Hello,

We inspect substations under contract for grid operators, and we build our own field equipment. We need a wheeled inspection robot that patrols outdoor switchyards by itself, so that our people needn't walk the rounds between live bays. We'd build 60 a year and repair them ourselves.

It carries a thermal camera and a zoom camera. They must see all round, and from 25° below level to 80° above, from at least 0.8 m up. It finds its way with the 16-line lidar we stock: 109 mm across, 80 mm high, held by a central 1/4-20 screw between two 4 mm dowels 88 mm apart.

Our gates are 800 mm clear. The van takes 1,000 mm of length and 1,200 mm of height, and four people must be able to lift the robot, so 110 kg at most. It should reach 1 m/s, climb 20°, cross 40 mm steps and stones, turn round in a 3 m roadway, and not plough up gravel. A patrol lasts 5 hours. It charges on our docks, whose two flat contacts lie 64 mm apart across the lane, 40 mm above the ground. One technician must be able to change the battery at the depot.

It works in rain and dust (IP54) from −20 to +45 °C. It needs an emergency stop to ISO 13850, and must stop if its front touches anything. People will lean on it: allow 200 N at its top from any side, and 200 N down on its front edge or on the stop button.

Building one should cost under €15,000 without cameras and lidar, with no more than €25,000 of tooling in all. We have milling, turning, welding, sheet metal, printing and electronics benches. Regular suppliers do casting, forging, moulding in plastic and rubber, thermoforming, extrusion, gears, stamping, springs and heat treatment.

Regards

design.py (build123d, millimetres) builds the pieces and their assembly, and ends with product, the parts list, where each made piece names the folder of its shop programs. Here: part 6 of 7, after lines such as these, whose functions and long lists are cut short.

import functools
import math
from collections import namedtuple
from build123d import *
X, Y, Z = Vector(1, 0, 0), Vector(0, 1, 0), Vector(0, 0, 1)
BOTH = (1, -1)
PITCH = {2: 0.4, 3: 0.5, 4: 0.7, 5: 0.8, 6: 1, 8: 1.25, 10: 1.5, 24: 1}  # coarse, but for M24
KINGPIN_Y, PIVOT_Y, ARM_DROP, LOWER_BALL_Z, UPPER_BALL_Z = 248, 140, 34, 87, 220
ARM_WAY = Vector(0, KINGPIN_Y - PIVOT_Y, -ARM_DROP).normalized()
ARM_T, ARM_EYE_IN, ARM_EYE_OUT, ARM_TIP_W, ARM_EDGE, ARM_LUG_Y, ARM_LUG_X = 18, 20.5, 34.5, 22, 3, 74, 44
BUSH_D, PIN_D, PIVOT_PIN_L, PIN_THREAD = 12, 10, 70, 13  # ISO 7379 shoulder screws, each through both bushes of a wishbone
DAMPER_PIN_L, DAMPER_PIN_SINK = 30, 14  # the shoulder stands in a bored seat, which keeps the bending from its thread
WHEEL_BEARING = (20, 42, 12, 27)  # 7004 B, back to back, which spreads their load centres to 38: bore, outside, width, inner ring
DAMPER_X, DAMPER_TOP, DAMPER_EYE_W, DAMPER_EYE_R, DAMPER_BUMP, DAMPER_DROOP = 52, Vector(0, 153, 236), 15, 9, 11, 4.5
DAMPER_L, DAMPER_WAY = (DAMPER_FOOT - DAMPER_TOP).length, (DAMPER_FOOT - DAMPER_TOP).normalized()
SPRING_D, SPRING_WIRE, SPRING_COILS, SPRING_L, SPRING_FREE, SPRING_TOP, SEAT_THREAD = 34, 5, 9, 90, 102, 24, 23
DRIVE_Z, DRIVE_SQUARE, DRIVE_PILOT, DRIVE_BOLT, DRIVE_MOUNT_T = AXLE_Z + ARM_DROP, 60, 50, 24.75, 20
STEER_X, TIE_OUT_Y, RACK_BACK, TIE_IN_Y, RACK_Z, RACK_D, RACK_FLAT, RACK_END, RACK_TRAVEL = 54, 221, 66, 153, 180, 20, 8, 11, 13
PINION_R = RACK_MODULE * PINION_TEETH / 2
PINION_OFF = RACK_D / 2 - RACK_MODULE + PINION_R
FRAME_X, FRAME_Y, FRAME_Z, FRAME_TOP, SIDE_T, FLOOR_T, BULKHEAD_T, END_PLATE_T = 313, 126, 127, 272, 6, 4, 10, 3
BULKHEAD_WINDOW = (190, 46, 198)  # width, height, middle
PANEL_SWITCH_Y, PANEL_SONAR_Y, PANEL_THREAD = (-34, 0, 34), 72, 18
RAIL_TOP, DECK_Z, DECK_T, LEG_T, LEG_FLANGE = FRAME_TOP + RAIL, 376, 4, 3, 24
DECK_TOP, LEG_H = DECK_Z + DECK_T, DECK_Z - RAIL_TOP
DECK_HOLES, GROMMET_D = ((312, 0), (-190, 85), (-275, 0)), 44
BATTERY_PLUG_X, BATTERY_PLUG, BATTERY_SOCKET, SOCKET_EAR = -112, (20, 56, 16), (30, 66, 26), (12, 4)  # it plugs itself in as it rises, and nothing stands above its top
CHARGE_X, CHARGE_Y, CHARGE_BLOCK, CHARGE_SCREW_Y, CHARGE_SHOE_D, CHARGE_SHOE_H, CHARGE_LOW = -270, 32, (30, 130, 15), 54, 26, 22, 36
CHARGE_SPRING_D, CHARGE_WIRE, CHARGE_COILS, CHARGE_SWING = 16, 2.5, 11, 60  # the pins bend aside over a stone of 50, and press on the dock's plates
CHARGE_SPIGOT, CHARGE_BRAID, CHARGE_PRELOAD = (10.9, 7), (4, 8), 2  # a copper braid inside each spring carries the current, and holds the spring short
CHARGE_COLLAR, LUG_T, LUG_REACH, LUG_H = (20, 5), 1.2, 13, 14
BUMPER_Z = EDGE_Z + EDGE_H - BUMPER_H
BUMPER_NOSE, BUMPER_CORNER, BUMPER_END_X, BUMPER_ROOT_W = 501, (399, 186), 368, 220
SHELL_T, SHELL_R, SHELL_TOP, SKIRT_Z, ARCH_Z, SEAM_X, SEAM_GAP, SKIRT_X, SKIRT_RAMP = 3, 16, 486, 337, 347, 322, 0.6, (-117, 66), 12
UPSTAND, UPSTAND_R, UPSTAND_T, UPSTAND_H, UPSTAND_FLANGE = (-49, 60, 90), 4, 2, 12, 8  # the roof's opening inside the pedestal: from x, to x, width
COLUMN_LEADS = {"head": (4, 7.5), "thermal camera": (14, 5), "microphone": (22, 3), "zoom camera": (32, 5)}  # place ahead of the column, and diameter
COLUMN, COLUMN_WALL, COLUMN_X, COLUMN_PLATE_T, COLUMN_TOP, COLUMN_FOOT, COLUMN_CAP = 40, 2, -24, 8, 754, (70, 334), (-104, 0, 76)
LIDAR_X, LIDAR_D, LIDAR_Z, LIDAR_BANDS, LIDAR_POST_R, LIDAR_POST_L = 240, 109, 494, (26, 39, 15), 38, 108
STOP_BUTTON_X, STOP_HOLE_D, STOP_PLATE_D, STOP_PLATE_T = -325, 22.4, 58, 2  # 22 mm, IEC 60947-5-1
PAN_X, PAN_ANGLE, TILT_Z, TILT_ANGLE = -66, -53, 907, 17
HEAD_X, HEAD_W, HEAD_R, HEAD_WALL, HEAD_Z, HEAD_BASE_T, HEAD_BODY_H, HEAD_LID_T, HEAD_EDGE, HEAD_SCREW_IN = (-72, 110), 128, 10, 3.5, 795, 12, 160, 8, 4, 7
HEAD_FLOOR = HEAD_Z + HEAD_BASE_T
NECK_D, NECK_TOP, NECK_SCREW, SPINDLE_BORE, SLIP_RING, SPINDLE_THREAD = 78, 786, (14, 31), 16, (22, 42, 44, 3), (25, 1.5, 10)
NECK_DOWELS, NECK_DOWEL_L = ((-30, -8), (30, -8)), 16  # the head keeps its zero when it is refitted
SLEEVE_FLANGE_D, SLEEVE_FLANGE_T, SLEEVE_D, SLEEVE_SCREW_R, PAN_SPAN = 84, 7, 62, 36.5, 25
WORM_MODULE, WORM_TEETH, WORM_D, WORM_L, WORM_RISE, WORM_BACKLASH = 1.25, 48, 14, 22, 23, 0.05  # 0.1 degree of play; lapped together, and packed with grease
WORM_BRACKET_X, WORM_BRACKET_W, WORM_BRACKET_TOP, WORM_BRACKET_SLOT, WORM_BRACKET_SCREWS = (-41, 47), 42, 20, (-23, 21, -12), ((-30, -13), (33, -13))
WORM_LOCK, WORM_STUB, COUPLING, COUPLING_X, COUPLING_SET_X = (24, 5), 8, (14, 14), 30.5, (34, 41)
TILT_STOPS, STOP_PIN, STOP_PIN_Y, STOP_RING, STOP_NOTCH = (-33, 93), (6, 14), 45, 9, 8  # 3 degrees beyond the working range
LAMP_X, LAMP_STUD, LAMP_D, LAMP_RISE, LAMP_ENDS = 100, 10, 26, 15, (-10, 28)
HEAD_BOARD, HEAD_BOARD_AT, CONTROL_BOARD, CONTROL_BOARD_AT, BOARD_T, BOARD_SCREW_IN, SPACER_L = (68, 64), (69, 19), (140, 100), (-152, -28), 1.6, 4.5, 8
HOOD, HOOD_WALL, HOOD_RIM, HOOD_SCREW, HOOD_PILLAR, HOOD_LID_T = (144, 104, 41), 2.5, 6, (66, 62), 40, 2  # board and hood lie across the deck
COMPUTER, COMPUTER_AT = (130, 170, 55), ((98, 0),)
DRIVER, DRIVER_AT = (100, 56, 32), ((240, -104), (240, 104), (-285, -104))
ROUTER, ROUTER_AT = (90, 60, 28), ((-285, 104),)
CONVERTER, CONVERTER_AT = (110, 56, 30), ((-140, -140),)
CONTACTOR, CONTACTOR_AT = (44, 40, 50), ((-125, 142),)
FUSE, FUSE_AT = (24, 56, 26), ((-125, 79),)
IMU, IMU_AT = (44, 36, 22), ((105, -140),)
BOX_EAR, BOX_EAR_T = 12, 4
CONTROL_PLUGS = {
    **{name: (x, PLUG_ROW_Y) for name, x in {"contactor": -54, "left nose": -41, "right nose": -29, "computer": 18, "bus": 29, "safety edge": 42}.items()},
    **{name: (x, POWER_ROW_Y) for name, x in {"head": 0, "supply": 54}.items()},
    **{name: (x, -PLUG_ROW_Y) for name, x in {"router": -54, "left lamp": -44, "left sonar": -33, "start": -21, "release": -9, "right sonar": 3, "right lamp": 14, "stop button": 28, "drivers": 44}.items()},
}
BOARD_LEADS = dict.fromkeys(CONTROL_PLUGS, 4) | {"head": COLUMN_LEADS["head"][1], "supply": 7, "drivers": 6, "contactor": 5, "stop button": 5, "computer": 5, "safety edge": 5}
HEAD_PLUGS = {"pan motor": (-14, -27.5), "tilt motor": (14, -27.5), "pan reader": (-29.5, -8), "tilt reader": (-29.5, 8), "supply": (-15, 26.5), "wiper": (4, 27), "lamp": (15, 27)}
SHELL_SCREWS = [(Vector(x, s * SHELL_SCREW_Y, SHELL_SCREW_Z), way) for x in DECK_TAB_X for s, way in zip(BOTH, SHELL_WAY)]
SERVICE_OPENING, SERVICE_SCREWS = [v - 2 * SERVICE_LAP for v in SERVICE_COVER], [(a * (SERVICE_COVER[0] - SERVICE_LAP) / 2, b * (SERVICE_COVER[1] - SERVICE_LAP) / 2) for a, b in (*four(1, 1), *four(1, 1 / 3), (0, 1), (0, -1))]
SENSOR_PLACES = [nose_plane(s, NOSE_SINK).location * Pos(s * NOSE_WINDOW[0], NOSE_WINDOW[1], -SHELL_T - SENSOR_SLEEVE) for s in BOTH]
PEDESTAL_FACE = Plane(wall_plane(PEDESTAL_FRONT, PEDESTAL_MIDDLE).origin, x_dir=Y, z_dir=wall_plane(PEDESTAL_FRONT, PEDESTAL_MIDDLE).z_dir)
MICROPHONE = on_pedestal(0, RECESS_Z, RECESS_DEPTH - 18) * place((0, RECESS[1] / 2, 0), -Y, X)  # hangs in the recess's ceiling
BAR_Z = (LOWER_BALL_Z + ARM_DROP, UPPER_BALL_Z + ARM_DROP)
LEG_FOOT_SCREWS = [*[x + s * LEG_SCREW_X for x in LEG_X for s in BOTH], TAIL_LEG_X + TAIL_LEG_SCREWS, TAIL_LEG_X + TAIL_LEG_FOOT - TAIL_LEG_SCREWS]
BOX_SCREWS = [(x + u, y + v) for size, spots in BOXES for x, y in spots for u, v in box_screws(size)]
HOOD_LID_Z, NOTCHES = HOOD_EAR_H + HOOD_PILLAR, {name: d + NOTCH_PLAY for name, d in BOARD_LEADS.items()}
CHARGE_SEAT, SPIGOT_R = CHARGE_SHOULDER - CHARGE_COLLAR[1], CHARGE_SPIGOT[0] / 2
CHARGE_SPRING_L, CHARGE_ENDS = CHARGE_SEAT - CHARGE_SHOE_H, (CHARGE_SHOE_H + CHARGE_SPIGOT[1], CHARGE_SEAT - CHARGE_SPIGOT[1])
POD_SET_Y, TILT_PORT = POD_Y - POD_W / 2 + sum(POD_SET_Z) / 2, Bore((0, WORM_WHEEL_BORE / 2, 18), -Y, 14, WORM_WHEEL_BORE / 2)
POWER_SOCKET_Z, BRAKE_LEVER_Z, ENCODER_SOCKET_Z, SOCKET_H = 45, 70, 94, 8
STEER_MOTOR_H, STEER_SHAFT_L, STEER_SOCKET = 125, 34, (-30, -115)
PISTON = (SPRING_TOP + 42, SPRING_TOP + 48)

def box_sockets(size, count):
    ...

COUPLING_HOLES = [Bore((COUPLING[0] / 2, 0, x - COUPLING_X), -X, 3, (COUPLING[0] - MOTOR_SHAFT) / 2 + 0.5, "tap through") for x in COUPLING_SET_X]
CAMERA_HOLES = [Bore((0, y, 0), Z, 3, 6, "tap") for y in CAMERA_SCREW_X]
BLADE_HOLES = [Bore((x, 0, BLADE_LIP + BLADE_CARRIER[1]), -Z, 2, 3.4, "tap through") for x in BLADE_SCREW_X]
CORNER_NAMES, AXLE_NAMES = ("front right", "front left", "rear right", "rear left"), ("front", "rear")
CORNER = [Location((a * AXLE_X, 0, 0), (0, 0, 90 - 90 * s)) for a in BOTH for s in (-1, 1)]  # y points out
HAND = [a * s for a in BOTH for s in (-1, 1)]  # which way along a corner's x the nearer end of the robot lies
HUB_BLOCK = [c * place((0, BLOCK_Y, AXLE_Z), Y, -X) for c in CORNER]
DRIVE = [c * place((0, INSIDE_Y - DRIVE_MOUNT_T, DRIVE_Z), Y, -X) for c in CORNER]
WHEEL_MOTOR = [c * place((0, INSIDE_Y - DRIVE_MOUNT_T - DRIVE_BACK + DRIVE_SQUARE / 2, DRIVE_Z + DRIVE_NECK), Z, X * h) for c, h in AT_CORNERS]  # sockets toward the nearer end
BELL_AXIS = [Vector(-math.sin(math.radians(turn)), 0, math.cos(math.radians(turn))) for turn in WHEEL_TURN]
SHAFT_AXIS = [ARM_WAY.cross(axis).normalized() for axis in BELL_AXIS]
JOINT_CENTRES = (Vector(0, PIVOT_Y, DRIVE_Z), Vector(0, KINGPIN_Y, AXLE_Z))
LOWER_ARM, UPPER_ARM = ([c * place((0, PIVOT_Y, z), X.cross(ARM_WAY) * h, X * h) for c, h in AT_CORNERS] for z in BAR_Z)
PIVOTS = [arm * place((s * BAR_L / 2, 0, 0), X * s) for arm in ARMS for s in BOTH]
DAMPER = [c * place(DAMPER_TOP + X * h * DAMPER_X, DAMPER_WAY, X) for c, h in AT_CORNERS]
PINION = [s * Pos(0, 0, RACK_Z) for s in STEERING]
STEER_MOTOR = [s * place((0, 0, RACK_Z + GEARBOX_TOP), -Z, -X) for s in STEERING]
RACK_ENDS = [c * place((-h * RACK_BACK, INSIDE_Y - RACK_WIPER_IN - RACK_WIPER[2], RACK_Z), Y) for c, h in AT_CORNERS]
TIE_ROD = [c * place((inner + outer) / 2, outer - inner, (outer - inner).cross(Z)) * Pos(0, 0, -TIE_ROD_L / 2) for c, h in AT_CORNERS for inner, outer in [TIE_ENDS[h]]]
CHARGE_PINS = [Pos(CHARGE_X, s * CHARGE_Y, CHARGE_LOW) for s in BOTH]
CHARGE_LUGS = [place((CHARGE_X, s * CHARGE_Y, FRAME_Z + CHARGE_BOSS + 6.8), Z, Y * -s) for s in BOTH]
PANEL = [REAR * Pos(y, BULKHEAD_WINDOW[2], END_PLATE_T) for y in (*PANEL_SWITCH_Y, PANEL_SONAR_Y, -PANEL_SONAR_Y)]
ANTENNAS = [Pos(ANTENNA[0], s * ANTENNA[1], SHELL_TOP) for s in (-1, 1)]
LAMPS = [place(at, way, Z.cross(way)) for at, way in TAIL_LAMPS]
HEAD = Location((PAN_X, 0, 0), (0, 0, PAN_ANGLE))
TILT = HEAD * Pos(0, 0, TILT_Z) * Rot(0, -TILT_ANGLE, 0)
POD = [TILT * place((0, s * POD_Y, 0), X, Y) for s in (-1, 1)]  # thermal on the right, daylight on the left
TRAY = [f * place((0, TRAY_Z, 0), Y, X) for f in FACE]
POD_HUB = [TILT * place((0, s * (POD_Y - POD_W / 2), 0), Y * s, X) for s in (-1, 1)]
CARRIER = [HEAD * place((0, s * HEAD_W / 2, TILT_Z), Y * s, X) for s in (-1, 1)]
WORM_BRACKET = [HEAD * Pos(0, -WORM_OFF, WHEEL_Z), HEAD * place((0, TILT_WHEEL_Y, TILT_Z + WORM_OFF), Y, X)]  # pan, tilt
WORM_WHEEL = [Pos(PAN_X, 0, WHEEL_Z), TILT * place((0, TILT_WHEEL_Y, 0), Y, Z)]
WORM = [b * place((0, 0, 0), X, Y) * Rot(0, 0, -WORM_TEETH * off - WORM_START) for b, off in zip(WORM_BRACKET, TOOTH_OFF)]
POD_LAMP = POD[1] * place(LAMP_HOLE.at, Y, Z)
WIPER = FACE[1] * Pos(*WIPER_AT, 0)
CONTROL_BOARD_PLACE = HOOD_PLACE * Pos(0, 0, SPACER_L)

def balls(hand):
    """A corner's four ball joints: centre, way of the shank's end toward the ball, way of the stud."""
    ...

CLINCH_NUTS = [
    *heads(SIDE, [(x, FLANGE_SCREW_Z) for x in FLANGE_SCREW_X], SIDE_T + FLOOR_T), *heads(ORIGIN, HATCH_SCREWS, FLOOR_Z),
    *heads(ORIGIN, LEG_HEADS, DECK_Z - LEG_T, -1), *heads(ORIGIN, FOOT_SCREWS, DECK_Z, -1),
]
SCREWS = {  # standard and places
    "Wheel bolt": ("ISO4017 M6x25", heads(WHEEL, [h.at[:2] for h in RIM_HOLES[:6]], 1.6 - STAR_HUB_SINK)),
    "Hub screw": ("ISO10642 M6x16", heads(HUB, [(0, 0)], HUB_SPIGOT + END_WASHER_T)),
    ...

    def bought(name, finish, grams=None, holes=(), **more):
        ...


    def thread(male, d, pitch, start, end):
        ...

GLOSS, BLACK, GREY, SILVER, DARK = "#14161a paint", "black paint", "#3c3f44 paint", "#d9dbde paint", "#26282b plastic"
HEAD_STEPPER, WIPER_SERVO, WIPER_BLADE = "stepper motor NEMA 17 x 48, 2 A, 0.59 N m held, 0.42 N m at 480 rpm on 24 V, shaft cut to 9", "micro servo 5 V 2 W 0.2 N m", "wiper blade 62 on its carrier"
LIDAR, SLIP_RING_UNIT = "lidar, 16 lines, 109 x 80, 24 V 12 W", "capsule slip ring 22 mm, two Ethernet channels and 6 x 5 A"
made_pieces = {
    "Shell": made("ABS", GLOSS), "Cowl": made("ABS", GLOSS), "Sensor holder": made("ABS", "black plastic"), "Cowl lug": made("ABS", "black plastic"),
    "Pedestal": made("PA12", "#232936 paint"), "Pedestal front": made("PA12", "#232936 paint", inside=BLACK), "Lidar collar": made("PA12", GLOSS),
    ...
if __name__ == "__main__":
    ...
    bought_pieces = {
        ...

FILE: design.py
        "Key switch": bought("key switch M18, 60 V 10 A", "chrome", 45, threads=[thread(True, PANEL_THREAD, 1, 0, -16)]),
        "Push button": bought("push button M18, changeover contact, 24 V 5 A, IP67", "stainless steel", 25, threads=[thread(True, PANEL_THREAD, 1, 0, -16)]),
        "Ultrasonic sensor": bought("ultrasonic sensor M18, 24 V 0.5 W", DARK, 25, threads=[thread(True, PANEL_THREAD, 1, 0, -16)]),
        "Panel nut": bought("panel nut M18 x 1", "nickel", 4, threads=[thread(False, PANEL_THREAD, 1, 0, 3)]),
        "Microphone": bought("outdoor microphone M12, 5 V 0.1 W", DARK, 10, threads=[thread(True, 12, 1, 0, -14)]), "Small nut": bought("panel nut M12 x 1", "nickel", 3, threads=[thread(False, 12, 1, 0, 4)]),
        "Obstacle sensor": bought("ultrasonic range sensor with two heads, 5 V 0.3 W", "black plastic", 45),
        "Slip ring": bought(SLIP_RING_UNIT, DARK, 35), "Slip ring rotor": bought(SLIP_RING_UNIT, DARK, 10), "Spindle nut": bought("lock nut KM5 M25 x 1.5", "steel", 30, threads=[thread(False, *SPINDLE_THREAD[:2], 0, 7)]),
        "Head motor": bought(HEAD_STEPPER, BLACK, 382), "Head motor shaft": bought(HEAD_STEPPER, "steel", 8), "Worm coupling": bought("Oldham coupling 14 x 14, bores 5, 0.7 N m", "aluminium", 5, COUPLING_HOLES),
        "Worm lock screw": bought("hollow lock screw M24 x 1, 10 long, hexagon 14", "blackened steel", 18, threads=[thread(True, WORM_LOCK[0], PITCH[WORM_LOCK[0]], WORM_BRACKET_X[0] + WORM_LOCK[1], WORM_BRACKET_X[0])]),
        "Neck dowel": {"bought": f"ISO2338 4x{NECK_DOWEL_L}"}, "Stop pin": {"bought": "ISO2338 {}x{}".format(*STOP_PIN)},
        "Encoder ring": bought("magnet ring 40 x 58 x 3, 64 poles with nonius track", DARK, 18), "Encoder reader": bought("absolute read head, 16 bits, 5 V 0.3 W", "#1d6b3a plastic", 6),
        "Germanium window": bought("germanium window 51 x 3", "#4f7f8c paint", 33, material="glass"),
        "Glass window": bought("optical glass window 51 x 3", "clear", 15, material="glass"),
        "Thermal camera": bought("thermal camera 640 x 480, autofocus, 24 V 4 W", DARK, 380, CAMERA_HOLES), "Zoom camera": bought("zoom camera 1080p 30x, 24 V 5 W", DARK, 320, CAMERA_HOLES),
        "Pod lamp": bought("LED lamp 24 V 3 W, M8 foot with its own gasket", "white plastic", 18, threads=[thread(True, 8, 1.25, 0, -LAMP_STUD)]),
        "Wiper servo": bought(WIPER_SERVO, DARK, 14), "Wiper shaft": bought(WIPER_SERVO, "steel", 3),
        "Wiper blade": bought(WIPER_BLADE, "black rubber", 1, material="rubber EPDM"), "Blade carrier": bought(WIPER_BLADE, BLACK, 4, BLADE_HOLES),
        **{name: {"bought": standard} for name, (standard, places) in SCREWS.items()},
    }
    pieces = {**{name: {"folder": name.lower().replace(" ", "_"), **piece} for name, piece in made_pieces.items()}, **bought_pieces}

    def nth(name, k=0, each=1, *which):
        """The names of the k-th set of copies, or some of them."""
        return [f"{name}-{k * each + i + 1}" for i in which or range(each)]

    def one(name, k=0):
        return f"{name}-{k + 1}"

    def some(k, *names):
        return [one(name, k) for name in names]

    def every(name):
        return nth(name, 0, len(SCREWS[name][1]))

    def spot(frame, *point):
        return (frame * Pos(*point)).position if point else frame.position

    def aim(frame, way=Z):
        return spot(frame, *way) - frame.position

    # ------------------------------------------------------------ bodies and joints

    def arm_angle(squeeze):
        """How far the wishbones rise when the damper shortens by so much."""
        top = DAMPER_TOP - Vector(0, PIVOT_Y, BAR_Z[0])
        between = lambda length: math.degrees(math.acos((top.length**2 + ARM_LUG_Y**2 - length**2) / (2 * top.length * ARM_LUG_Y)))
        return round(between(DAMPER_L) - between(DAMPER_L - squeeze), 2)

    def joint(name, kind, on, at, axis, moves=None, **more):
        return {"name": name, "type": kind, "on": on, "moves": moves or name, "at": at, "axis": axis, **more}

    bodies, joints, loops, couples, springs, stops, drives, joins, bends = {"frame": []}, [], [], [], [], [], [], [], []
    PINION_TURN, ARM_SWING = round(math.degrees(RACK_TRAVEL / PINION_R)), [arm_angle(-DAMPER_DROOP), arm_angle(DAMPER_BUMP)]
    for k, axle in enumerate(AXLE_NAMES):
        bodies |= {f"{axle} steering": some(k, "Pinion", "Steering motor shaft", "Pinion set screw"), f"{axle} rack": [one("Rack", k), *nth("Rack ball stud", k, 2)]}
        joints += [
            joint(f"{axle} steering", "hinge", "frame", spot(PINION[k]), Z, range=[-PINION_TURN, PINION_TURN]),
            joint(f"{axle} rack", "slide", "frame", spot(PINION[k], -PINION_OFF, 0, 0), aim(PINION[k], -Y), range=[-RACK_TRAVEL, RACK_TRAVEL]),
        ]
        couples.append({"follows": f"{axle} rack", "drive": f"{axle} steering", "ratio": math.radians(PINION_R), "between": some(k, "Rack", "Pinion")})
        drives.append({"joint": f"{axle} steering", "by": some(k, "Steering motor", "Steering motor shaft"), "rated": 7.5, "peak": 15, "speed": 360, "brake": True})
    for k, (name, c, h) in enumerate(zip(CORNER_NAMES, CORNER, HAND)):
        lower, upper, knuckle, tie, damper, piston, wheel, drive, inner, shaft, outer = (f"{name} {part}" for part in ("lower arm", "upper arm", "knuckle", "tie rod", "damper", "piston", "wheel", "drive", "inner cage", "half shaft", "outer cage"))
        centres, along = [spot(c, *at) for at, way, stud in balls(h)], aim(c, X)
        bodies |= {
            lower: [one("Lower wishbone", k), *nth("Pivot bush", k, 4, 0, 1), one("Jam nut", 2 * k), *some(3 * k, "Ball housing", "Ball boot"), one("Shoulder screw", k)],
            upper: [one("Upper wishbone", k), *nth("Pivot bush", k, 4, 2, 3), one("Jam nut", 2 * k + 1), *some(3 * k + 1, "Ball housing", "Ball boot")],
            knuckle: [*some(k, "Hub block", "Bearing retainer", "Hub seal", "Stub seal", "Upper ear", "Steering arm", "Lower bracket"), *nth("Knuckle dowel", k, 4), *nth("Wheel bearing outer", k, 2), *nth("Retainer screw", k, 4), *nth("Knuckle bolt", k, 2), *nth("Ball stud", k, 3), *nth("Ball nut", k, 2)],
            tie: [*some(k, "Tie rod", "Tie rod nut", "Left-hand nut", "Rack ball housing", "Rack ball boot"), *some(3 * k + 2, "Ball housing", "Ball boot")],
            damper: [one("Damper body", k), one("Spring", k)],
            piston: some(k, "Damper rod", "Spring seat"),
            wheel: [*some(k, "Rim", "Tyre", "Wheel hub", "End washer", "Hub screw", "Stub axle"), *nth("Wheel bolt", k, 6), *nth("Wheel washer", k, 6), *nth("Wheel dowel", k, 2), *nth("Wheel bearing inner", k, 2)],
            drive: some(k, "Wheel drive shaft", "Drive bell"), inner: nth("Ball cage", k, 2, 0), shaft: [one("Half shaft", k), *nth("Shaft boot", k, 2)], outer: nth("Ball cage", k, 2, 1),
        }
        joints += [
            joint(lower, "hinge", "frame", spot(LOWER_ARM[k]), along, range=ARM_SWING),
            joint(upper, "hinge", "frame", spot(UPPER_ARM[k]), along, range=ARM_SWING),
            joint(knuckle, "ball", lower, centres[0], Z),
            joint(tie, "ball", f"{AXLE_NAMES[k // 2]} rack", centres[3], aim(TIE_ROD[k])),
            joint(damper, "hinge", "frame", spot(DAMPER[k]), along),
            joint(piston, "slide", damper, spot(DAMPER[k], 0, 0, PISTON[0]), aim(DAMPER[k]), range=[-DAMPER_BUMP, DAMPER_DROOP]),
            joint(wheel, "hinge", knuckle, spot(HUB_BLOCK[k], 0, 0, WHEEL_BEARING[2]), Y),
            joint(drive, "hinge", "frame", spot(DRIVE[k]), Y),
            joint(inner, "hinge", drive, spot(c, *JOINT_CENTRES[0]), aim(c, BELL_AXIS[k])),
            joint(shaft, "hinge", inner, spot(c, *JOINT_CENTRES[0]), aim(c, SHAFT_AXIS[k])),
            joint(outer, "hinge", shaft, spot(c, *JOINT_CENTRES[1]), aim(c, SHAFT_AXIS[k])),
        ]
        loops += [
            {"between": [upper, knuckle], "type": "ball", "at": centres[1]}, {"between": [tie, knuckle], "type": "ball", "at": centres[2]},
            {"between": [piston, lower], "at": spot(DAMPER[k], 0, 0, DAMPER_L), "axis": along}, {"between": [outer, wheel], "at": spot(c, *JOINT_CENTRES[1]), "axis": aim(c, BELL_AXIS[k])},
        ]
        springs.append({"copy": one("Spring", k), "from": [damper, spot(DAMPER[k], 0, 0, SPRING_TOP)], "to": [piston, spot(DAMPER[k], 0, 0, SPRING_TOP + SPRING_L)]})
        stops += [{"joint": piston, "at": end, "between": some(k, "Damper rod", "Damper body")} for end in (-DAMPER_BUMP, DAMPER_DROOP)]
        drives.append({"joint": drive, "by": some(k, "Wheel reducer", "Wheel drive shaft"), "rated": 22, "peak": 45, "speed": 450, "brake": True})
        joins += [[bush, one(arm, k), "press"] for arm, pair in (("Lower wishbone", (0, 1)), ("Upper wishbone", (2, 3))) for bush in nth("Pivot bush", k, 4, *pair)]
        joins += [[dowel, one("Wheel hub", k), "press"] for dowel in nth("Wheel dowel", k, 2)] + [[dowel, one("Hub block", k), "press"] for dowel in nth("Knuckle dowel", k, 4)]
        joins += [[*some(k, *pair), "press"] for pair in (("Drive seal", "Drive mount"), ("Hub seal", "Hub block"), ("Stub seal", "Bearing retainer"), ("Tyre", "Rim"))] + [[*some(k, "Tyre", "Rim"), "glue"]]
        joins += [[one(ring, k), one("Steering housing", k // 2), "press"] for ring in ("Rack guide", "Rack wiper")]
        bends += [some(3 * k + i, "Ball boot", "Ball stud") for i in range(3)] + [some(k, "Rack ball boot", "Rack ball stud")]
    for k, side in enumerate(("left", "right")):
        bodies[f"{side} charging pin"] = [one("Charging pin", k)]
        joints.append(joint(f"{side} charging pin", "hinge", "frame", spot(CHARGE_PINS[k], 0, (CHARGE_SPRING_D - CHARGE_WIRE) / 2, sum(CHARGE_ENDS) / 2), Y, range=[-CHARGE_SWING, CHARGE_SWING], flexes=one("Contact spring", k)))
        joins += [[*some(k, "Contact spring", end), "solder"] for end in ("Charging stud", "Charging pin")]  # its end coils, soft-soldered
        springs.append({"copy": one("Contact spring", k), "from": ["frame", spot(CHARGE_PINS[k], 0, 0, CHARGE_SEAT)], "to": [f"{side} charging pin", spot(CHARGE_PINS[k], 0, 0, CHARGE_SHOE_H)]})

    def both(*names):
        return [one(name, k) for name in names for k in range(2)]

    def all_of(*names):
        return [copy for name in names for copy in every(name)]

    bodies |= {
        "pan": [
            *some(0, "Slip ring rotor", "Pan sleeve", "Pan seal", "Head base", "Head body", "Head lid", "Head board", "Tilt carrier", "Stop carrier"), *both("Head gasket", "Pan bearing outer", "Worm bracket", "Worm lock screw", "Head motor", "Encoder reader", "Tilt bearing outer", "Tilt seal"),
            *nth("Worm bearing outer", 0, 4), *nth("Board spacer", 1, 4), *nth("Board screw", 1, 4), *all_of("Sleeve screw", "Pan bracket screw", "Tilt bracket screw", "Motor screw", "Reader screw", "Base screw", "Lid screw", "Carrier screw"),
        ],
        "tilt": [
            *some(0, "Tilt shaft", "Stop pin", "Port bush", "Thermal pod", "Daylight pod", "Thermal face", "Daylight face", "Germanium window", "Glass window", "Thermal camera", "Zoom camera", "Pod lamp", "Wiper servo", "Wiper O-ring", "Wave spring"),
            *some(1, "Worm wheel", "Clutch hub", "Clutch ring", "Wheel key", "Wheel set screw", "Encoder ring"), "Lamp nut-3", *nth("Pod gasket", 0, 4), *both("Shaft O-ring", "Tilt bearing inner", "Pod hub", "Pod cap", "Camera tray"), *all_of("Pod hub screw", "Pod set screw", "Face screw", "Cap screw", "Tray screw", "Camera screw", "Servo screw"),
        ],
        "wiper": [*some(0, "Wiper shaft", "Wiper hub", "Wiper arm", "Blade carrier", "Wiper blade"), *all_of("Wiper set screw", "Wiper arm screw", "Blade screw")],
    }
    joints += [
        joint("pan", "hinge", "frame", Vector(PAN_X, 0, HEAD_Z + PAN_SPAN / 2), Z),
        joint("tilt", "hinge", "pan", spot(TILT), aim(TILT, -Y), range=[end - TILT_ANGLE for end in TILT_STOPS]),
        joint("wiper", "hinge", "tilt", spot(WIPER), aim(WIPER), range=[0, 85]),
    ]
    stops += [{"joint": "tilt", "at": end - TILT_ANGLE, "between": some(0, "Stop pin", "Stop carrier")} for end in TILT_STOPS]
    CARRIERS = some(0, "Tilt carrier", "Stop carrier")
    for k, axis in enumerate(("pan", "tilt")):
        bodies[f"{axis} worm"] = [*some(k, "Worm", "Worm coupling", "Head motor shaft"), *nth("Worm set screw", k, 2), *nth("Worm bearing inner", k, 2)]
        joints.append(joint(f"{axis} worm", "hinge", "pan", spot(WORM[k]), aim(WORM[k])))
        couples.append({"follows": f"{axis} worm", "drive": axis, "ratio": WORM_TEETH, "between": some(k, "Worm", "Worm wheel")})
        drives.append({"joint": axis, "by": some(k, "Head motor", "Head motor shaft"), "rated": 2.5, "peak": 4.5, "speed": (60, 30)[k]})  # what the clutch passes; the motor gives 48 x 0.32 x 0.42 N m, or 6.5, at full speed, and x 0.59 N m, or 9, from rest
        joins += [[*some(k, "Encoder ring", "Clutch hub"), "glue"], [one("Tilt seal", k), CARRIERS[k], "press"]]
    drives.append({"joint": "wiper", "by": some(0, "Wiper servo", "Wiper shaft"), "rated": 0.2, "peak": 0.3, "speed": 120})
    LEGS = [[*nth("Deck leg", side, 2), f"{hand} tail leg-1"] for side, hand in enumerate(("Right", "Left"))]
    CLINCH_HOSTS = ["Floor-1"] * 12 + [name for side in LEGS for name in side for s in BOTH] + ["Deck-1"] * 4
    # Every screw and nut without a nylon insert is set with medium threadlocker, which also seals those that pass a wall of the head.
    # The flanges of pan sleeve, tilt carriers and pod hubs are screwed down on flange sealant
    joins += [
        ["Column-1", "Column foot-1", "weld"], ["Column-1", "Column cap-1", "weld"], *[[nut, "Column-1", "weld"] for nut in both("Weld nut")],  # TIG fillets all round
        *[[ring, "Pan sleeve-1", "press"] for ring in both("Pan bearing outer")], *[[dowel, "Lidar seat-1", "press"] for dowel in both("Lidar dowel")],
        *[[one("Clinch nut", k), host, "press"] for k, host in enumerate(CLINCH_HOSTS)], ["Cable pad-1", "Hood lid-1", "glue"], ["Hood gasket-1", "Board hood-1", "glue"],
        ["Pan seal-1", "Pan sleeve-1", "press"], *[[name, "Shell-1", "glue"] for name in some(0, "Lidar collar", "Seam gutter", "Roof upstand")], ["Neck seal-1", "Pan spindle-1", "glue"], ["Safety edge-1", "Bumper core-1", "glue"],
        ["Stop pin-1", "Tilt shaft-1", "press"], *[[dowel, "Pan spindle-1", "press"] for dowel in both("Neck dowel")], *[[nut, "Shell-1", "stake"] for nut in nth("Rivet nut", 0, len(SERVICE_SCREWS))], ["Service gasket-1", "Service cover-1", "glue"],
        ["Germanium window-1", "Thermal face-1", "glue"], ["Glass window-1", "Daylight face-1", "glue"],  # bedded in silicone
        *[[one("Insert", k), host, "press"] for k, host in enumerate(both("Sensor holder", "Cowl lug") + ["Bumper core-1"] * 2 + ["Pedestal-1"] * 4)],
        *[[bracket, "Cowl-1", "glue"] for bracket in both("Sensor holder", "Cowl lug")], ["Port bush-1", "Tilt shaft-1", "glue"], *[[half, seat, "glue"] for half in both("Column seal") for seat in ("Roof upstand-1", "Column-1")], ["Collar O-ring-1", "Lidar collar-1", "press"],
        *[[grommet, "Deck-1", "snap"] for grommet in nth("Grommet", 0, len(DECK_HOLES))],
    ]

    # ------------------------------------------------------------ order of assembly

    def put(names, way=None, travel=60, **more):
        return {"put": [names] if isinstance(names, str) else names, **({"from": way, "travel": travel} if way else {}), **more}

    def drive_in(name, k=0, each=None, *which):
        """Screws go in along their own axes; those that point the same way share a step."""
        standard, places = SCREWS[name]
        steps = {}
        for copy in nth(name, k, each or len(places), *which):
            way = aim(places[int(copy.rpartition("-")[2]) - 1])
            steps.setdefault(tuple(round(v, 3) for v in way), put([], way, int(standard.split("x")[1]) + 3))["put"].append(copy)
        return list(steps.values())

    def group(name, steps, way=None, travel=60, **more):
        return [{"group": name, "steps": steps}, put("@" + name, way, travel, **more)]

    def bearing(use, k, way, travel=30):
        return put(some(k, f"{use} bearing inner", f"{use} bearing outer"), way, travel)

    def ball_joint(k, way=None, travel=25):
        return put(some(k, "Ball housing", "Ball stud", "Ball boot"), way, travel)

    def clinch(host):
        return [put(one("Clinch nut", k), aim(nut), 10) for k, nut in enumerate(CLINCH_NUTS) if CLINCH_HOSTS[k] == host]

    def side_steps(side):
        steps = [put(one("Side plate", side))]
        for k in (side, side + 2):
            out = aim(CORNER[k], Y)
            steps += [put([*nth("Pivot bar", k, 2), one("Damper mount", k)], out), *drive_in("Pivot bar screw", k, 4), *drive_in("Damper mount screw", k, 2)]
            steps += group(f"{CORNER_NAMES[k]} gearmotor", [put(one("Drive mount", k)), put(one("Drive seal", k), -out, 20), put(some(k, "Wheel reducer", "Wheel motor", "Wheel drive shaft"), -out, 30)], -out) + drive_in("Drive screw", k, 4)
        return group(("right side", "left side")[side], steps, aim(CORNER[side], Y), 150) + drive_in("Side screw", side, 9)

    def rail_steps(side):
        hand, bolts = ("Right", "Left")[side], len(LEG_FOOT_SCREWS)
        steps = [put(f"{hand} rail-1"), *[step for name in LEGS[side] for step in group(f"{name} with nuts", [put(name), *clinch(name)], Z, 20)]]
        steps += [*drive_in("Leg screw", side, bolts), put(nth("Leg nut", side, bolts), -Z, 30)]
        return group(f"{hand} rail with legs", steps, Z, 120)

    def corner_steps(k):
        name, out, up_arm, end = CORNER_NAMES[k], aim(CORNER[k], Y), aim(CORNER[k], ARM_WAY), aim(LOWER_ARM[k], X)
        bushes = lambda *which: [put(one("Pivot bush", 4 * k + i), -aim(PIVOTS[4 * k + i]), 16) for i in which]
        hub = [
            put(one("Hub block", k)), put(nth("Knuckle dowel", k, 4, 0, 1), Z, 10), put(nth("Knuckle dowel", k, 4, 2, 3), -Z, 10), put(one("Hub seal", k), out, 10), bearing("Wheel", 2 * k, -out), bearing("Wheel", 2 * k + 1, -out),
            put(one("Bearing retainer", k), -out, 10), *drive_in("Retainer screw", k, 4), put(one("Stub seal", k), -out, 10), put([*some(k, "Stub axle", "Half shaft", "Drive bell"), *nth("Ball cage", k, 2), *nth("Shaft boot", k, 2)], -out),
            *group(f"{name} hub", [put(one("Wheel hub", k)), put(nth("Wheel dowel", k, 2), out, 10)], out, 30), put(one("End washer", k), out, 20), *drive_in("Hub screw", k, 1),
        ]
        joint_on = lambda i: group(f"{name} {('lower', 'upper')[i]} ball joint", [ball_joint(3 * k + i), put(one("Jam nut", 2 * k + i), -up_arm, 22)], up_arm, 25)
        pin = lambda i: [put(one("Pivot screw", 2 * k + i), end, PIVOT_PIN_L + PIN_THREAD), put(one("Pivot washer", 2 * k + i), -end, 15), put(one("Pivot nut", 2 * k + i), -end, 15)]
        tie = aim(TIE_ROD[k])
        outer = group(f"{name} outer rod end", [ball_joint(3 * k + 2), put(one("Tie rod nut", k), -tie, 22)], tie, 25)
        inner = group(f"{name} inner rod end", [put(some(k, "Rack ball housing", "Rack ball stud", "Rack ball boot")), put(one("Left-hand nut", k), tie, 22)], -tie, 25)
        return [
            *group(f"{name} hub and shaft", hub, out, 80),
            *group(f"{name} steering link", [put(one("Tie rod", k)), *outer, *inner, put(one("Steering arm", k), -Z, 22), put(one("Ball nut", 2 * k + 1), -Z, 15)], -Z),
            *group(f"{name} lower link", [put(one("Lower wishbone", k)), *bushes(0, 1), *joint_on(0), put(one("Lower bracket", k), -Z, 22), put(one("Ball nut", 2 * k), -Z, 15)], -Z), *pin(0),
            *group(f"{name} upper link", [put(one("Upper wishbone", k)), *bushes(2, 3), *joint_on(1), put(one("Upper ear", k), -Z, 22)], Z), *pin(1), *drive_in("Knuckle bolt", k, 2),
            *group(f"{name} strut", [put(some(k, "Damper body", "Damper rod")), put(one("Eye sleeve", k), end, 20), put(one("Spring", k), aim(DAMPER[k]), 140), put(one("Spring seat", k), aim(DAMPER[k]), 50)], out, 170),
            *drive_in("Damper bolt", k, 1), put(one("Shoulder screw", k), end, DAMPER_PIN_L + PIN_THREAD),
        ]

    def wheel_steps(k):
        out = aim(CORNER[k], Y)
        return [*group(f"{CORNER_NAMES[k]} tyre and rim", [put(one("Rim", k)), put(one("Tyre", k), -out, 100)], out, 100), put(nth("Wheel washer", k, 6), out, 10), *drive_in("Wheel bolt", k, 6)]

    def steering_steps(k):
        ends = lambda name, travel: [put(one(name, 2 * k + i), aim(RACK_ENDS[2 * k + i]), travel) for i in range(2)]
        drive = [put(some(k, "Steering motor", "Steering motor shaft")), put(one("Pinion", k), -Z, 40), *drive_in("Pinion set screw", k, 1)]
        steps = [put(one("Steering housing", k)), *ends("Rack guide", 30), put(one("Rack", k), Y, 340), put(one("Rack key", k), Z, 30), *drive_in("Rack key screw", k, 2), *ends("Rack wiper", 55)]
        steps += [*group(f"{AXLE_NAMES[k]} steering drive", drive, Z), *drive_in("Steering motor screw", k, 4)]
        return group(f"{AXLE_NAMES[k]} steering gear", steps, Y, 290)

    def worm_drive(k):
        way = aim(WORM[k])
        return [
            put(one("Worm bracket", k)), bearing("Worm", 2 * k + 1, -way, 75), put(one("Worm", k), -way, 85), bearing("Worm", 2 * k, -way, 20), put(one("Worm lock screw", k), -way, 12),
            put(one("Worm coupling", k), way, 20), put(some(k, "Head motor", "Head motor shaft"), way, 15), *drive_in("Motor screw", k, 2),
            put(nth("Worm set screw", k, 2), aim(WORM_BRACKET[k]), 22), put(one("Encoder reader", k), aim(WORM_BRACKET[k]), 20), *drive_in("Reader screw", k, 1),
        ]

    def carrier_steps(k):
        out = aim(CARRIER[k])
        return [*group(("right", "left")[k] + " tilt bearing", [put(CARRIERS[k]), put(one("Tilt seal", k), -out, 25), bearing("Tilt", k, -out)], out), *drive_in("Carrier screw", k, 4)]

    def pod_steps(k):
        kind, ahead = ("Thermal", "Daylight")[k], aim(POD[k])
        tube = [put(f"{kind} pod-1"), put(one("Pod hub", k), -aim(POD_HUB[k]), 25), *drive_in("Pod hub screw", k, 4)] + [put("Pod lamp-1", aim(POD_LAMP), 15), put("Lamp nut-3", -aim(POD_LAMP), 15)] * k
        tray = [put(one("Camera tray", k)), put(("Thermal camera-1", "Zoom camera-1")[k], aim(TRAY[k])), *drive_in("Camera screw", k, 2)]
        face = [put(f"{kind} face-1"), put(("Germanium window-1", "Glass window-1")[k], ahead * (2 * k - 1), 10)]
        if k:
            face += [put("Wiper O-ring-1", -ahead, 10), put(some(0, "Wiper servo", "Wiper shaft"), -ahead, 30), *drive_in("Servo screw")]
        face += [*group(f"{kind} camera on its tray", tray, -ahead, 30), *drive_in("Tray screw", k, 2)]
        return [
            put(one("Shaft O-ring", k), aim(POD_HUB[k]), 40), *group(f"{kind} tube", tube, aim(POD_HUB[k]), 40), *drive_in("Pod set screw", k, 2),
            put(one("Pod gasket", 2 * k), ahead, 10), *group(f"{kind} front", face, ahead, 120), *drive_in("Face screw", k, 4),
            put(one("Pod gasket", 2 * k + 1), -ahead, 10), put(one("Pod cap", k), -ahead, 20), *drive_in("Cap screw", k, 4),
        ]

    def contact_steps(k):
        return group(("left", "right")[k] + " contact", [put(one("Charging stud", k)), put(one("Contact spring", k), -Z, 10), put(one("Charging pin", k), -Z, 10)], -Z, 35)

    def board_steps(k, board):
        return [put(nth("Board spacer", k, 4), Z, 15), put(board, Z, 30), *drive_in("Board screw", k, 4)]

    def wheel_and_ring(k, way, travel):
        return group(("pan", "tilt")[k] + " wheel", [put(some(k, "Worm wheel", "Clutch hub", "Clutch ring")), put(one("Encoder ring", k), aim(WORM_WHEEL[k]), 15)], way, travel)

    head_left, head_ahead = aim(HEAD, Y), aim(HEAD, X)
    head_steps = [
        put("Pan spindle-1"), put("Neck seal-1", -Z, 40), put(both("Neck dowel"), -Z, 10), put(some(0, "Slip ring", "Slip ring rotor"), -Z), *drive_in("Slip ring screw"),
        *group("pan bearing", [put("Pan sleeve-1"), bearing("Pan", 0, -Z), put("Pan seal-1", -Z, 15), put("Pan spacer-1", Z, 30), bearing("Pan", 1, Z), put("Head base-1", Z, 40), *drive_in("Sleeve screw")], Z, 80),
        put("Wheel key-1", X, 15), *wheel_and_ring(0, Z, 50), put("Spindle nut-1", Z, 20), *drive_in("Wheel set screw", 0, 1),
        *group("pan drive", worm_drive(0), path=[head_left * -3, Z * 2, head_left * -70]), *drive_in("Pan bracket screw"), *board_steps(1, "Head board-1"),
        put("Head gasket-1", Z, 80), put("Head body-1", Z, 80), *drive_in("Base screw"), *carrier_steps(0), *wheel_and_ring(1, Z, 110),
        *group("tilt shaft with key", [put("Tilt shaft-1"), put(["Wheel key-2", "Stop pin-1"], aim(TILT), 15)], head_left, 200), put("Wave spring-1", head_left, 60), *carrier_steps(1), put("Port bush-1", path=[aim(TILT, -Z) * 8, head_ahead * -40, Z * 100]), *drive_in("Wheel set screw", 1, 1),
        *group("tilt drive", worm_drive(1), Z, 70), *drive_in("Tilt bracket screw"), put("Head gasket-2", Z, 10), put("Head lid-1", Z, 20), *drive_in("Lid screw"), *pod_steps(0), *pod_steps(1),
        *group("wiper", [put("Wiper hub-1"), put("Wiper arm-1", aim(WIPER), 10), *drive_in("Wiper arm screw"), put(some(0, "Blade carrier", "Wiper blade"), -aim(WIPER), 10), *drive_in("Blade screw")], aim(WIPER), 15), *drive_in("Wiper set screw"),
    ]
    lidar_steps = [put("Lidar seat-1"), put(nth("Lidar post", 0, 3), -Z, 20), *drive_in("Seat screw"), put(both("Lidar dowel"), Z, 15), put(some(0, "Lidar base", "Lidar window", "Lidar cap"), Z, 20), put("Lidar screw-1", -Z, 16)]
    deck_steps = [
        put("Deck-1"), *clinch("Deck-1"), put("Battery socket-1", -Z, 10), *drive_in("Socket screw"), put(nth("Grommet", 0, len(DECK_HOLES)), Z, 15), put([*some(0, "Computer", "Router", "Converter", "Contactor", "Fuse holder", "Inertial unit"), *nth("Servo driver", 0, 3)], Z), *drive_in("Box screw"),
        *board_steps(0, "Control board-1"), *group("hood with foam", [put("Board hood-1"), put("Hood gasket-1", -Z, 10)], Z), put(nth("Hood pillar", 0, 4), Z, 45),
        *group("lid with foam", [put("Hood lid-1"), put("Cable pad-1", -Z, 10)], Z, 20), put(nth("Hood screw", 0, 4), Z, 12),
        *group("lidar on its posts", lidar_steps, Z), *drive_in("Post screw"),
    ]
    shell_steps = [
        put("Shell-1"), put(some(0, "Seam gutter", "Roof upstand"), -Z, 30), put(some(0, "Whip antenna", "Short antenna", "Stop button"), Z), put("Button plate-1", -Z, 45), put([*nth("Small nut", 0, 2), "Stop button nut-1"], -Z, 45),
        *[step for k, lamp in enumerate(LAMPS) for step in (put(one("Tail lamp", k), aim(lamp), 20), put(one("Lamp nut", k), -aim(lamp), 15))],
    ]
    cowl_steps = [put("Cowl-1"), put(both("Sensor holder", "Cowl lug"), -X, 140), put(nth("Insert", 0, 4), -Z, 10), *[step for k, p in enumerate(SENSOR_PLACES) for step in (put(one("Obstacle sensor", k), -aim(p), 20), put(nth("Sensor screw", k, 2), -aim(p), 15))]]
    panel_steps = [put("Rear panel-1"), put(["Key switch-1", *both("Push button", "Ultrasonic sensor")], -X, 40), put(nth("Panel nut", 0, 5), X, 35)]
    order = [
        put("Floor-1"), *clinch("Floor-1"), put(both("Bulkhead"), Z), put(both("Jack plate"), -Z, 10), *drive_in("Floor screw"),
        *group("charging contacts", [put("Charging block-1"), *contact_steps(0), *contact_steps(1), put(both("Charging pin nut"), Z, 20)], -Z), *drive_in("Charging block screw"), put(both("Cable lug"), Z, 15), put(both("Lug nut"), Z, 20),
        *side_steps(0), *steering_steps(0), *steering_steps(1), *side_steps(1), *drive_in("Guide screw"), *[step for k in range(4) for step in corner_steps(k)],
        *rail_steps(0), *rail_steps(1), *drive_in("Rail screw"),
        *group("deck with electronics", deck_steps, Z), *drive_in("Deck screw"),
        *group("column weldment", [put("Column foot-1"), put("Column-1", Z), put("Column cap-1", Z), put(both("Weld nut"), -X, 10)], Z, 220), *drive_in("Column screw"), *drive_in("Foot screw"),
        *group("front plate with gussets", [put("Front plate-1"), put(both("Bumper gusset"), X, 20), *drive_in("Gusset screw"), put(both("Gusset nut"), -X, 15)], X), *group("rear controls", panel_steps, -X), *drive_in("Panel screw"), put("Bumper plate-1", X), *drive_in("Bumper screw"),
        *group("bumper", [put("Bumper core-1"), put(nth("Insert", 2, 2), -Z, 15), put("Safety edge-1", X)], X, 150), *drive_in("Core screw"), put(both("Core nut"), -Z, 15),
        *group("shell with fittings", shell_steps, path=[Z * 150, X * -56, Z * 300]), *[put(one("Shell bush", k), way, 10) for k, (at, way) in enumerate(SHELL_SCREWS)], *drive_in("Shell screw"),
        *group("nose", cowl_steps, X, 200), *drive_in("Cowl bolt"), *drive_in("Cowl screw"),
        *[put(one("Column seal", k), path=[Z * 15, Y * s * 80]) for k, s in enumerate(BOTH)], *group("head", head_steps, Z), *drive_in("Neck screw"),
        *group("pedestal body", [put("Pedestal-1"), put(nth("Insert", 0, 10, 6, 7, 8, 9), PEDESTAL_FACE.z_dir, 10)], path=[X * -170, Z * 30, X * -300]), *drive_in("Pedestal screw"),
        *group("pedestal face", [put("Pedestal front-1"), put("Microphone-1", path=[aim(MICROPHONE) * 20, PEDESTAL_FACE.z_dir * 70]), put("Small nut-3", -aim(MICROPHONE), 15)], path=[X * 52, Z * 18, Y * 150]), *drive_in("Pedestal front screw"),
        *group("collar with O-ring", [put("Lidar collar-1"), put("Collar O-ring-1", -Z, 20)], Z, 100),
        put(nth("Rivet nut", 0, len(SERVICE_SCREWS)), Z, 15), *group("cover with gasket", [put("Service cover-1"), put("Service gasket-1", -Z, 10)], path=[Z * 10, X * -40, Z * 50, X * -300]), *drive_in("Service screw"),
        *group("battery on its hatch", [put("Battery hatch-1"), put("Battery-1", Z, 20), *drive_in("Battery screw")], -Z, 240), *drive_in("Catch screw"), *drive_in("Hatch screw"),
        *[step for k in range(4) for step in wheel_steps(k)],
    ]

    # ------------------------------------------------------------ cables

    def cable(d, finish, corners, on="frame"):
        """Straight runs from corner to corner, with bends of three diameters; on: the body, or one for each corner."""
        corners, on = [Vector(c) for c in corners], [on] * len(corners) if isinstance(on, str) else on
        ways = [(b - a).normalized() for a, b in zip(corners, corners[1:])]
        through = [[on[0], corners[0], ways[0]]]
        for body, corner, a, b in zip(on[1:], corners[1:], ways, ways[1:]):
            reach = 3 * d * math.tan(math.radians(a.get_angle(b)) / 2)
            through += [[body, corner - a * reach, a], [body, corner + b * reach, b]]
        return {"d": d, "finish": finish, "through": [*through, [on[-1], corners[-1], ways[-1]]]}

    def over(start, end, level, *via):
        """Straight up or down to a level, across by way of the corners given, and on to the end."""
        start, end = Vector(start), Vector(end)
        return [start, *[Vector(x, y, level) for x, y in ((start.X, start.Y), *via, (end.X, end.Y))], end]

    def sockets(size, at, count):
        return [Vector(at[0] + x, at[1] + y, DECK_TOP + size[2] + 5) for x, y in box_sockets(size, count)]

    def in_head(points):
        return [spot(HEAD, *point) for point in points]

    RED, LEAD, ORANGE, GREEN, BLUE, YELLOW = "red rubber", "black rubber", "#e2711d rubber", "#2e8b57 rubber", "#2a62b8 rubber", "#d9b510 rubber"
    computer, router, converter = sockets(COMPUTER, *COMPUTER_AT, 12), sockets(ROUTER, *ROUTER_AT, 6), sockets(CONVERTER, *CONVERTER_AT, 2)
    contactor, fuse, inertial = sockets(CONTACTOR, *CONTACTOR_AT, 6), sockets(FUSE, *FUSE_AT, 6), sockets(IMU, *IMU_AT, 2)
    front_driver, steering_driver, rear_driver = (sockets(DRIVER, at, 8) for at in DRIVER_AT)
    plug = {name: spot(CONTROL_BOARD_PLACE, *at, BOARD_T) for name, at in CONTROL_PLUGS.items()}
    head_plug = {name: (HEAD_BOARD_AT[0] + x, HEAD_BOARD_AT[1] + y, HEAD_FLOOR + SPACER_L + BOARD_T) for name, (x, y) in HEAD_PLUGS.items()}
    (FRONT_HOLE, _), PACK_HOLE, (REAR_HOLE, _) = DECK_HOLES
    PANEL_X, PANEL_Z, KEY_Y, START_Y, RELEASE_Y = 28 - FRAME_X - END_PLATE_T, BULKHEAD_WINDOW[2], *[spot(p).Y for p in PANEL[:3]]
    PACK, RING_FOOT, RING_TOP = Vector(BATTERY_PLUG_X - BATTERY_SOCKET[0] / 2, 0, DECK_Z - 20), COLUMN_TOP + 7 - SLIP_RING[3], COLUMN_TOP + 7 + SLIP_RING[1]
    LANE_Y, LANE_Z, SEAL_Z = 175, DECK_TOP + HOOD[2] - NOTCHES["left nose"] / 2, SHELL_TOP + UPSTAND_H + 32

    def from_motor(k, z, reach, *run):
        """Straight out of a wheel motor's socket, with room for its plug, and up past the end of the deck."""
        socket = spot(WHEEL_MOTOR[k], DRIVE_SQUARE / 2 + SOCKET_H, 0, z)
        return [socket, *over(socket + aim(WHEEL_MOTOR[k], X) * reach, *run)]

    def from_steering(k, x, *run):
        socket = spot(STEER_MOTOR[k], STEER_SOCKET[0], 0, STEER_SOCKET[1])
        return [socket, *over((x, 0, socket.Z), *run)]

    def from_pack(y, x, hole, *run):
        """Back from the socket, to the left under the deck, and up through its hole."""
        return [PACK + Y * y, (x, y, PACK.Z), *over(Vector(*PACK_HOLE, PACK.Z) + Vector(hole), *run)]

    def notch(name, x):
        """Where a lead of the control board turns, outside the hood and its tie shelf."""
        return Vector(x, plug[name].Y, DECK_TOP + HOOD[2] - NOTCHES[name] / 2)

    def to_board(name, finish, x, corners):
        return cable(BOARD_LEADS[name], finish, [*corners, notch(name, x), notch(name, plug[name].X), plug[name]])

    def from_tail(name, below, x, y, level=FRAME_TOP):
        """From a level under the deck up through the rear hole, and ahead to the hood."""
        return to_board(name, LEAD, -226, [*below, (REAR_HOLE + x, y, level), (REAR_HOLE + x, y, LANE_Z)])

    def from_panel(y, deep=0):
        return [(PANEL_X + deep, y, PANEL_Z), (PANEL_X + 16, y, PANEL_Z), (PANEL_X + 16, y, PANEL_Z + 30)]

    def from_lamp(k):
        corner = spot(LAMPS[k], 0, 0, -28)
        return [spot(LAMPS[k], 0, 0, -14), corner, (corner.X + 4, 0.8 * corner.Y, DECK_Z - 16)]

    def from_nose(k, name, x, y, *via):
        """Up behind the nose, and back along the deck's left side."""
        return to_board(name, LEAD, x, [spot(SENSOR_PLACES[k], 0, 0, -20), *over(spot(SENSOR_PLACES[k], 0, 0, -34), (x, y, 0), LANE_Z, *via, (300, y))[:-1]])

    def from_pin(lug, s):
        barrel, inlet = spot(lug, LUG_REACH, 0, LUG_H), PACK + Vector(0, s * 26, 12)
        return [barrel, barrel + Z * 12, (-240, inlet.Y, 210), (-240, inlet.Y, inlet.Z), inlet]

    def from_ring(name, x, side):
        """Down from the slip ring, round the column, and to its place between the halves of the seal."""
        ahead = COLUMN_LEADS[name][0]
        return [(PAN_X + x, side * 4, RING_FOOT), (PAN_X + x, side * 4, RING_FOOT - 20), (PAN_X + 14 + 2 * x, side * 28, RING_FOOT - 44), (ahead + 4, side * 28, SEAL_Z + 50 + 3 * x), (ahead, 0, SEAL_Z)]

    def from_camera(name, x, *run):
        *above, seal = from_ring(name, x, 1)
        return cable(COLUMN_LEADS[name][1], BLUE, [*above, *over(seal, *run)])

    def to_pod(d, finish, loop, lane, *end):
        """A slack loop in the head to the tilt shaft's port, through the shaft, and into a pod; lane: its place in port and bore."""
        x, port, high = lane[0], TILT_PORT.at[2] + lane[1], lane[2]
        inside = [(x, port, -34), (x, port, high), (x, end[0], high), *end[1:]]
        return cable(d, finish, in_head(loop) + [spot(TILT, *point) for point in inside], ["pan"] * len(loop) + ["tilt"] * len(inside))

    # Rails: 38.4 V from the pack's socket to the fuse block; through its 40 A fuse and the contactor to the three drivers (pairs of 4 mm2; 32 A, 70 A peak
    #   in all); through its 10 A fuse and the key switch to the converter; 24 V, 10 A from that to the control board, whose blade fuses serve computer (3 A),
    #   router (1 A), cameras (1 A), controls (3 A) and the safe rail (7.5 A); from that the head (5 A, soft-started; 1.8 A, 2.7 A peak), and contactor,
    #   torque-off inputs and brakes (3 A; 1.8 A); 5 V made on each board. The minus bar is bonded to the deck, and the frame through masked screw seats.
    # Charging pins: to the pack's socket; its diode keeps them dead away from the dock.
    # Wheel motors (7 A, 15 A peak) and their brakes: front and rear driver, an orange power lead and a green encoder lead each.
    # Steering motors (2 A, 4 A peak), brakes and encoders: steering driver, one hybrid lead each. Drivers and pack take CAN from the computer.
    # Stop button: each of its contacts drops a force-guided relay, and either relay cuts the safe rail: contactor, the drivers' torque-off inputs,
    #   all six brakes (1.6 A), and the pan, tilt and wiper drives. Only a fresh press of the start button brings it back, and only if no contact has welded.
    # Safety edge: both its loops go to the drivers' safe direction inputs, which stop the robot and bar forward travel; it can still back away.
    # Release button: both its contacts go to the controller, which opens the parked robot's brakes while it is held. The brakes have no feed but the
    #   safe rail, so the stop button always closes them; with that rail off, each wheel motor has a hand lever.
    #   One yellow lead carries safe rail, brake feed and edge loops from driver to driver.
    # Four ultrasonic sensors and the tail lamps: control board. Lidar, inertial unit, microphone: computer. Antennas: router.
    # Pan and tilt steppers (1.4 A a phase, 1.1 A from the rail), read heads, wiper and lamp: head board.
    # Cameras: their own 24 V, and an Ethernet channel of the slip ring each, to two ports of the computer; their plugs are 8 across, and pass the tilt shaft.
    # No lead crosses above the hood's lid.
    cables = [
        cable(8, RED, from_pack(-12, -203, (-4, 12), fuse[5], 440)),
        cable(8, LEAD, from_pack(0, -184, (2, -6), fuse[4], 440)),
        cable(4, BLUE, from_pack(12, -160, (11, 6), computer[4], 454, (-160, 116), (20, 116))),
        cable(8, RED, over(fuse[0], contactor[3], 464)),
        cable(3, GREEN, over(fuse[2], (*BOX_SCREWS[-4], DECK_TOP + BOX_EAR_T + 2.2), 422)),
        cable(8, RED, over(contactor[1], front_driver[7], 470, (50, 100), (120, -60))),
        cable(8, RED, over(contactor[2], steering_driver[7], 460)),
        cable(8, RED, over(contactor[4], rear_driver[3], 466, (-241, 112))),
        cable(5, RED, [*from_panel(KEY_Y), *over((REAR_HOLE - 9, 9, FRAME_TOP), fuse[3], 444, (-236, fuse[3].Y))]),
        cable(5, RED, over(fuse[1], converter[0], 464, (-70, fuse[1].Y), (-70, -110))),
        to_board("supply", RED, -62, over(converter[1], (-62, -152, 0), 436, (-150, -152))[:-1]),
        cable(7, ORANGE, from_motor(0, POWER_SOCKET_Z, 101, front_driver[1], 448)),
        cable(7, ORANGE, from_motor(1, POWER_SOCKET_Z, 101, front_driver[2], 448)),
        cable(5, GREEN, from_motor(0, ENCODER_SOCKET_Z, 87, front_driver[0], 433)),
        cable(5, GREEN, from_motor(1, ENCODER_SOCKET_Z, 87, front_driver[3], 433)),
        cable(7, ORANGE, from_motor(2, POWER_SOCKET_Z, 101, rear_driver[5], 450)),
        cable(7, ORANGE, from_motor(3, POWER_SOCKET_Z, 101, rear_driver[6], 450)),
        cable(5, GREEN, from_motor(2, ENCODER_SOCKET_Z, 87, rear_driver[4], 433)),
        cable(5, GREEN, from_motor(3, ENCODER_SOCKET_Z, 87, rear_driver[7], 433)),
        cable(6, ORANGE, from_steering(0, FRONT_HOLE + 6, steering_driver[1], 446)),
        cable(6, ORANGE, [*from_steering(1, -254, (FRONT_HOLE - 6, 0, 0), DECK_Z - 14, (-254, -50), (250, -50))[:-1], *over((FRONT_HOLE - 6, 0, 0), steering_driver[0], 436)[1:]]),
        *[cable(5, colour, from_pin(lug, s)) for lug, s, colour in zip(CHARGE_LUGS, BOTH, (RED, LEAD))],
        *[cable(CHARGE_BRAID[0], "copper", [spot(pin, 0, 0, z) for z in CHARGE_ENDS], [f"{side} charging pin", "frame"]) for pin, side in zip(CHARGE_PINS, ("left", "right"))],
        to_board("drivers", YELLOW, -286, over(rear_driver[2], (-286, -110, 0), 440)[:-1]),
        cable(BOARD_LEADS["drivers"], YELLOW, over(rear_driver[0], front_driver[4], 444)),
        cable(BOARD_LEADS["drivers"], YELLOW, over(front_driver[5], steering_driver[5], 436, (178, -60), (178, 60))),
        cable(4, BLUE, over(computer[0], front_driver[6], 454)),
        cable(4, BLUE, over(computer[5], steering_driver[6], 454)),
        cable(4, BLUE, over(computer[6], rear_driver[1], 454, (10, rear_driver[1].Y))),
        to_board("bus", BLUE, -70, over(computer[7], (0, -62, 0), 454)[:-1]),
        cable(5, BLUE, [*over(computer[11], (0, 100, 0), 456)[:-1], *over((-50, 115, 0), router[2], 434)[1:]]),
        cable(5, LEAD, over((LIDAR_X - LIDAR_POST_R + 4, 0, LIDAR_Z), computer[3], 456)),
        cable(3, LEAD, over(inertial[0], computer[1], 453)),
        cable(COLUMN_LEADS["microphone"][1], LEAD, [
            spot(MICROPHONE, 0, 0, -14), spot(MICROPHONE, 0, 0, -28), spot(MICROPHONE, 0, 0, -28) - Y * 38, (COLUMN_LEADS["microphone"][0], -38, SEAL_Z + 40),
            *over((COLUMN_LEADS["microphone"][0], 0, SEAL_Z), computer[9], 452),
        ]),
        cable(3, LEAD, over(spot(ANTENNAS[0], 0, 0, -14), router[3], 459, (-300, -60))),
        cable(3, LEAD, over(spot(ANTENNAS[1], 0, 0, -14), router[5], 446)),
        to_board("computer", RED, -70, over(computer[8], (0, -50, 0), 456)[:-1]),
        to_board("router", RED, -240, [router[0], router[0] + Z * 17]),
        to_board("contactor", LEAD, -76, over(contactor[0], (-76, 128, 0), 450)[:-1] + [(-76, 70, LANE_Z)]),
        to_board("stop button", LEAD, -280, [(STOP_BUTTON_X, 0, SHELL_TOP - 40), (STOP_BUTTON_X, 0, LANE_Z)]),
        from_tail("left lamp", from_lamp(0), 0, 16, DECK_Z - 16),
        from_tail("right lamp", from_lamp(1), 0, -16, DECK_Z - 16),
        from_tail("start", from_panel(START_Y), 10, 3),
        from_tail("release", from_panel(RELEASE_Y), 10, -3),
        from_tail("left sonar", from_panel(PANEL_SONAR_Y, 2), 7, 10),
        from_tail("right sonar", from_panel(-PANEL_SONAR_Y, 2), 7, -10),
        to_board("safety edge", LEAD, -46, [
            (BUMPER_END_X, 7 - BUMPER_CORNER[1], BUMPER_Z + 8), (BUMPER_END_X - 18, 7 - BUMPER_CORNER[1], BUMPER_Z + 8), (BUMPER_END_X - 16, -140, BUMPER_Z + 16),
            *over((BUMPER_END_X - 12, -125, BUMPER_Z + 50), (-46, -LANE_Y, 0), LANE_Z, (310, -LANE_Y))[:-1],
        ]),
        from_nose(0, "left nose", -66, LANE_Y, (365, 140)),
        from_nose(1, "right nose", -58, LANE_Y - 6, (340, -75), (340, 135)),
        to_board("head", RED, -58, [*from_ring("head", 0, -1), (COLUMN_LEADS["head"][0], 0, 445), (COLUMN_LEADS["head"][0], -54, 436)]),
        from_camera("thermal camera", 0, computer[10], 460),
        from_camera("zoom camera", 6, computer[2], 460),
        cable(4, RED, in_head(over((3, 0, RING_TOP), head_plug["supply"], 862)), "pan"),
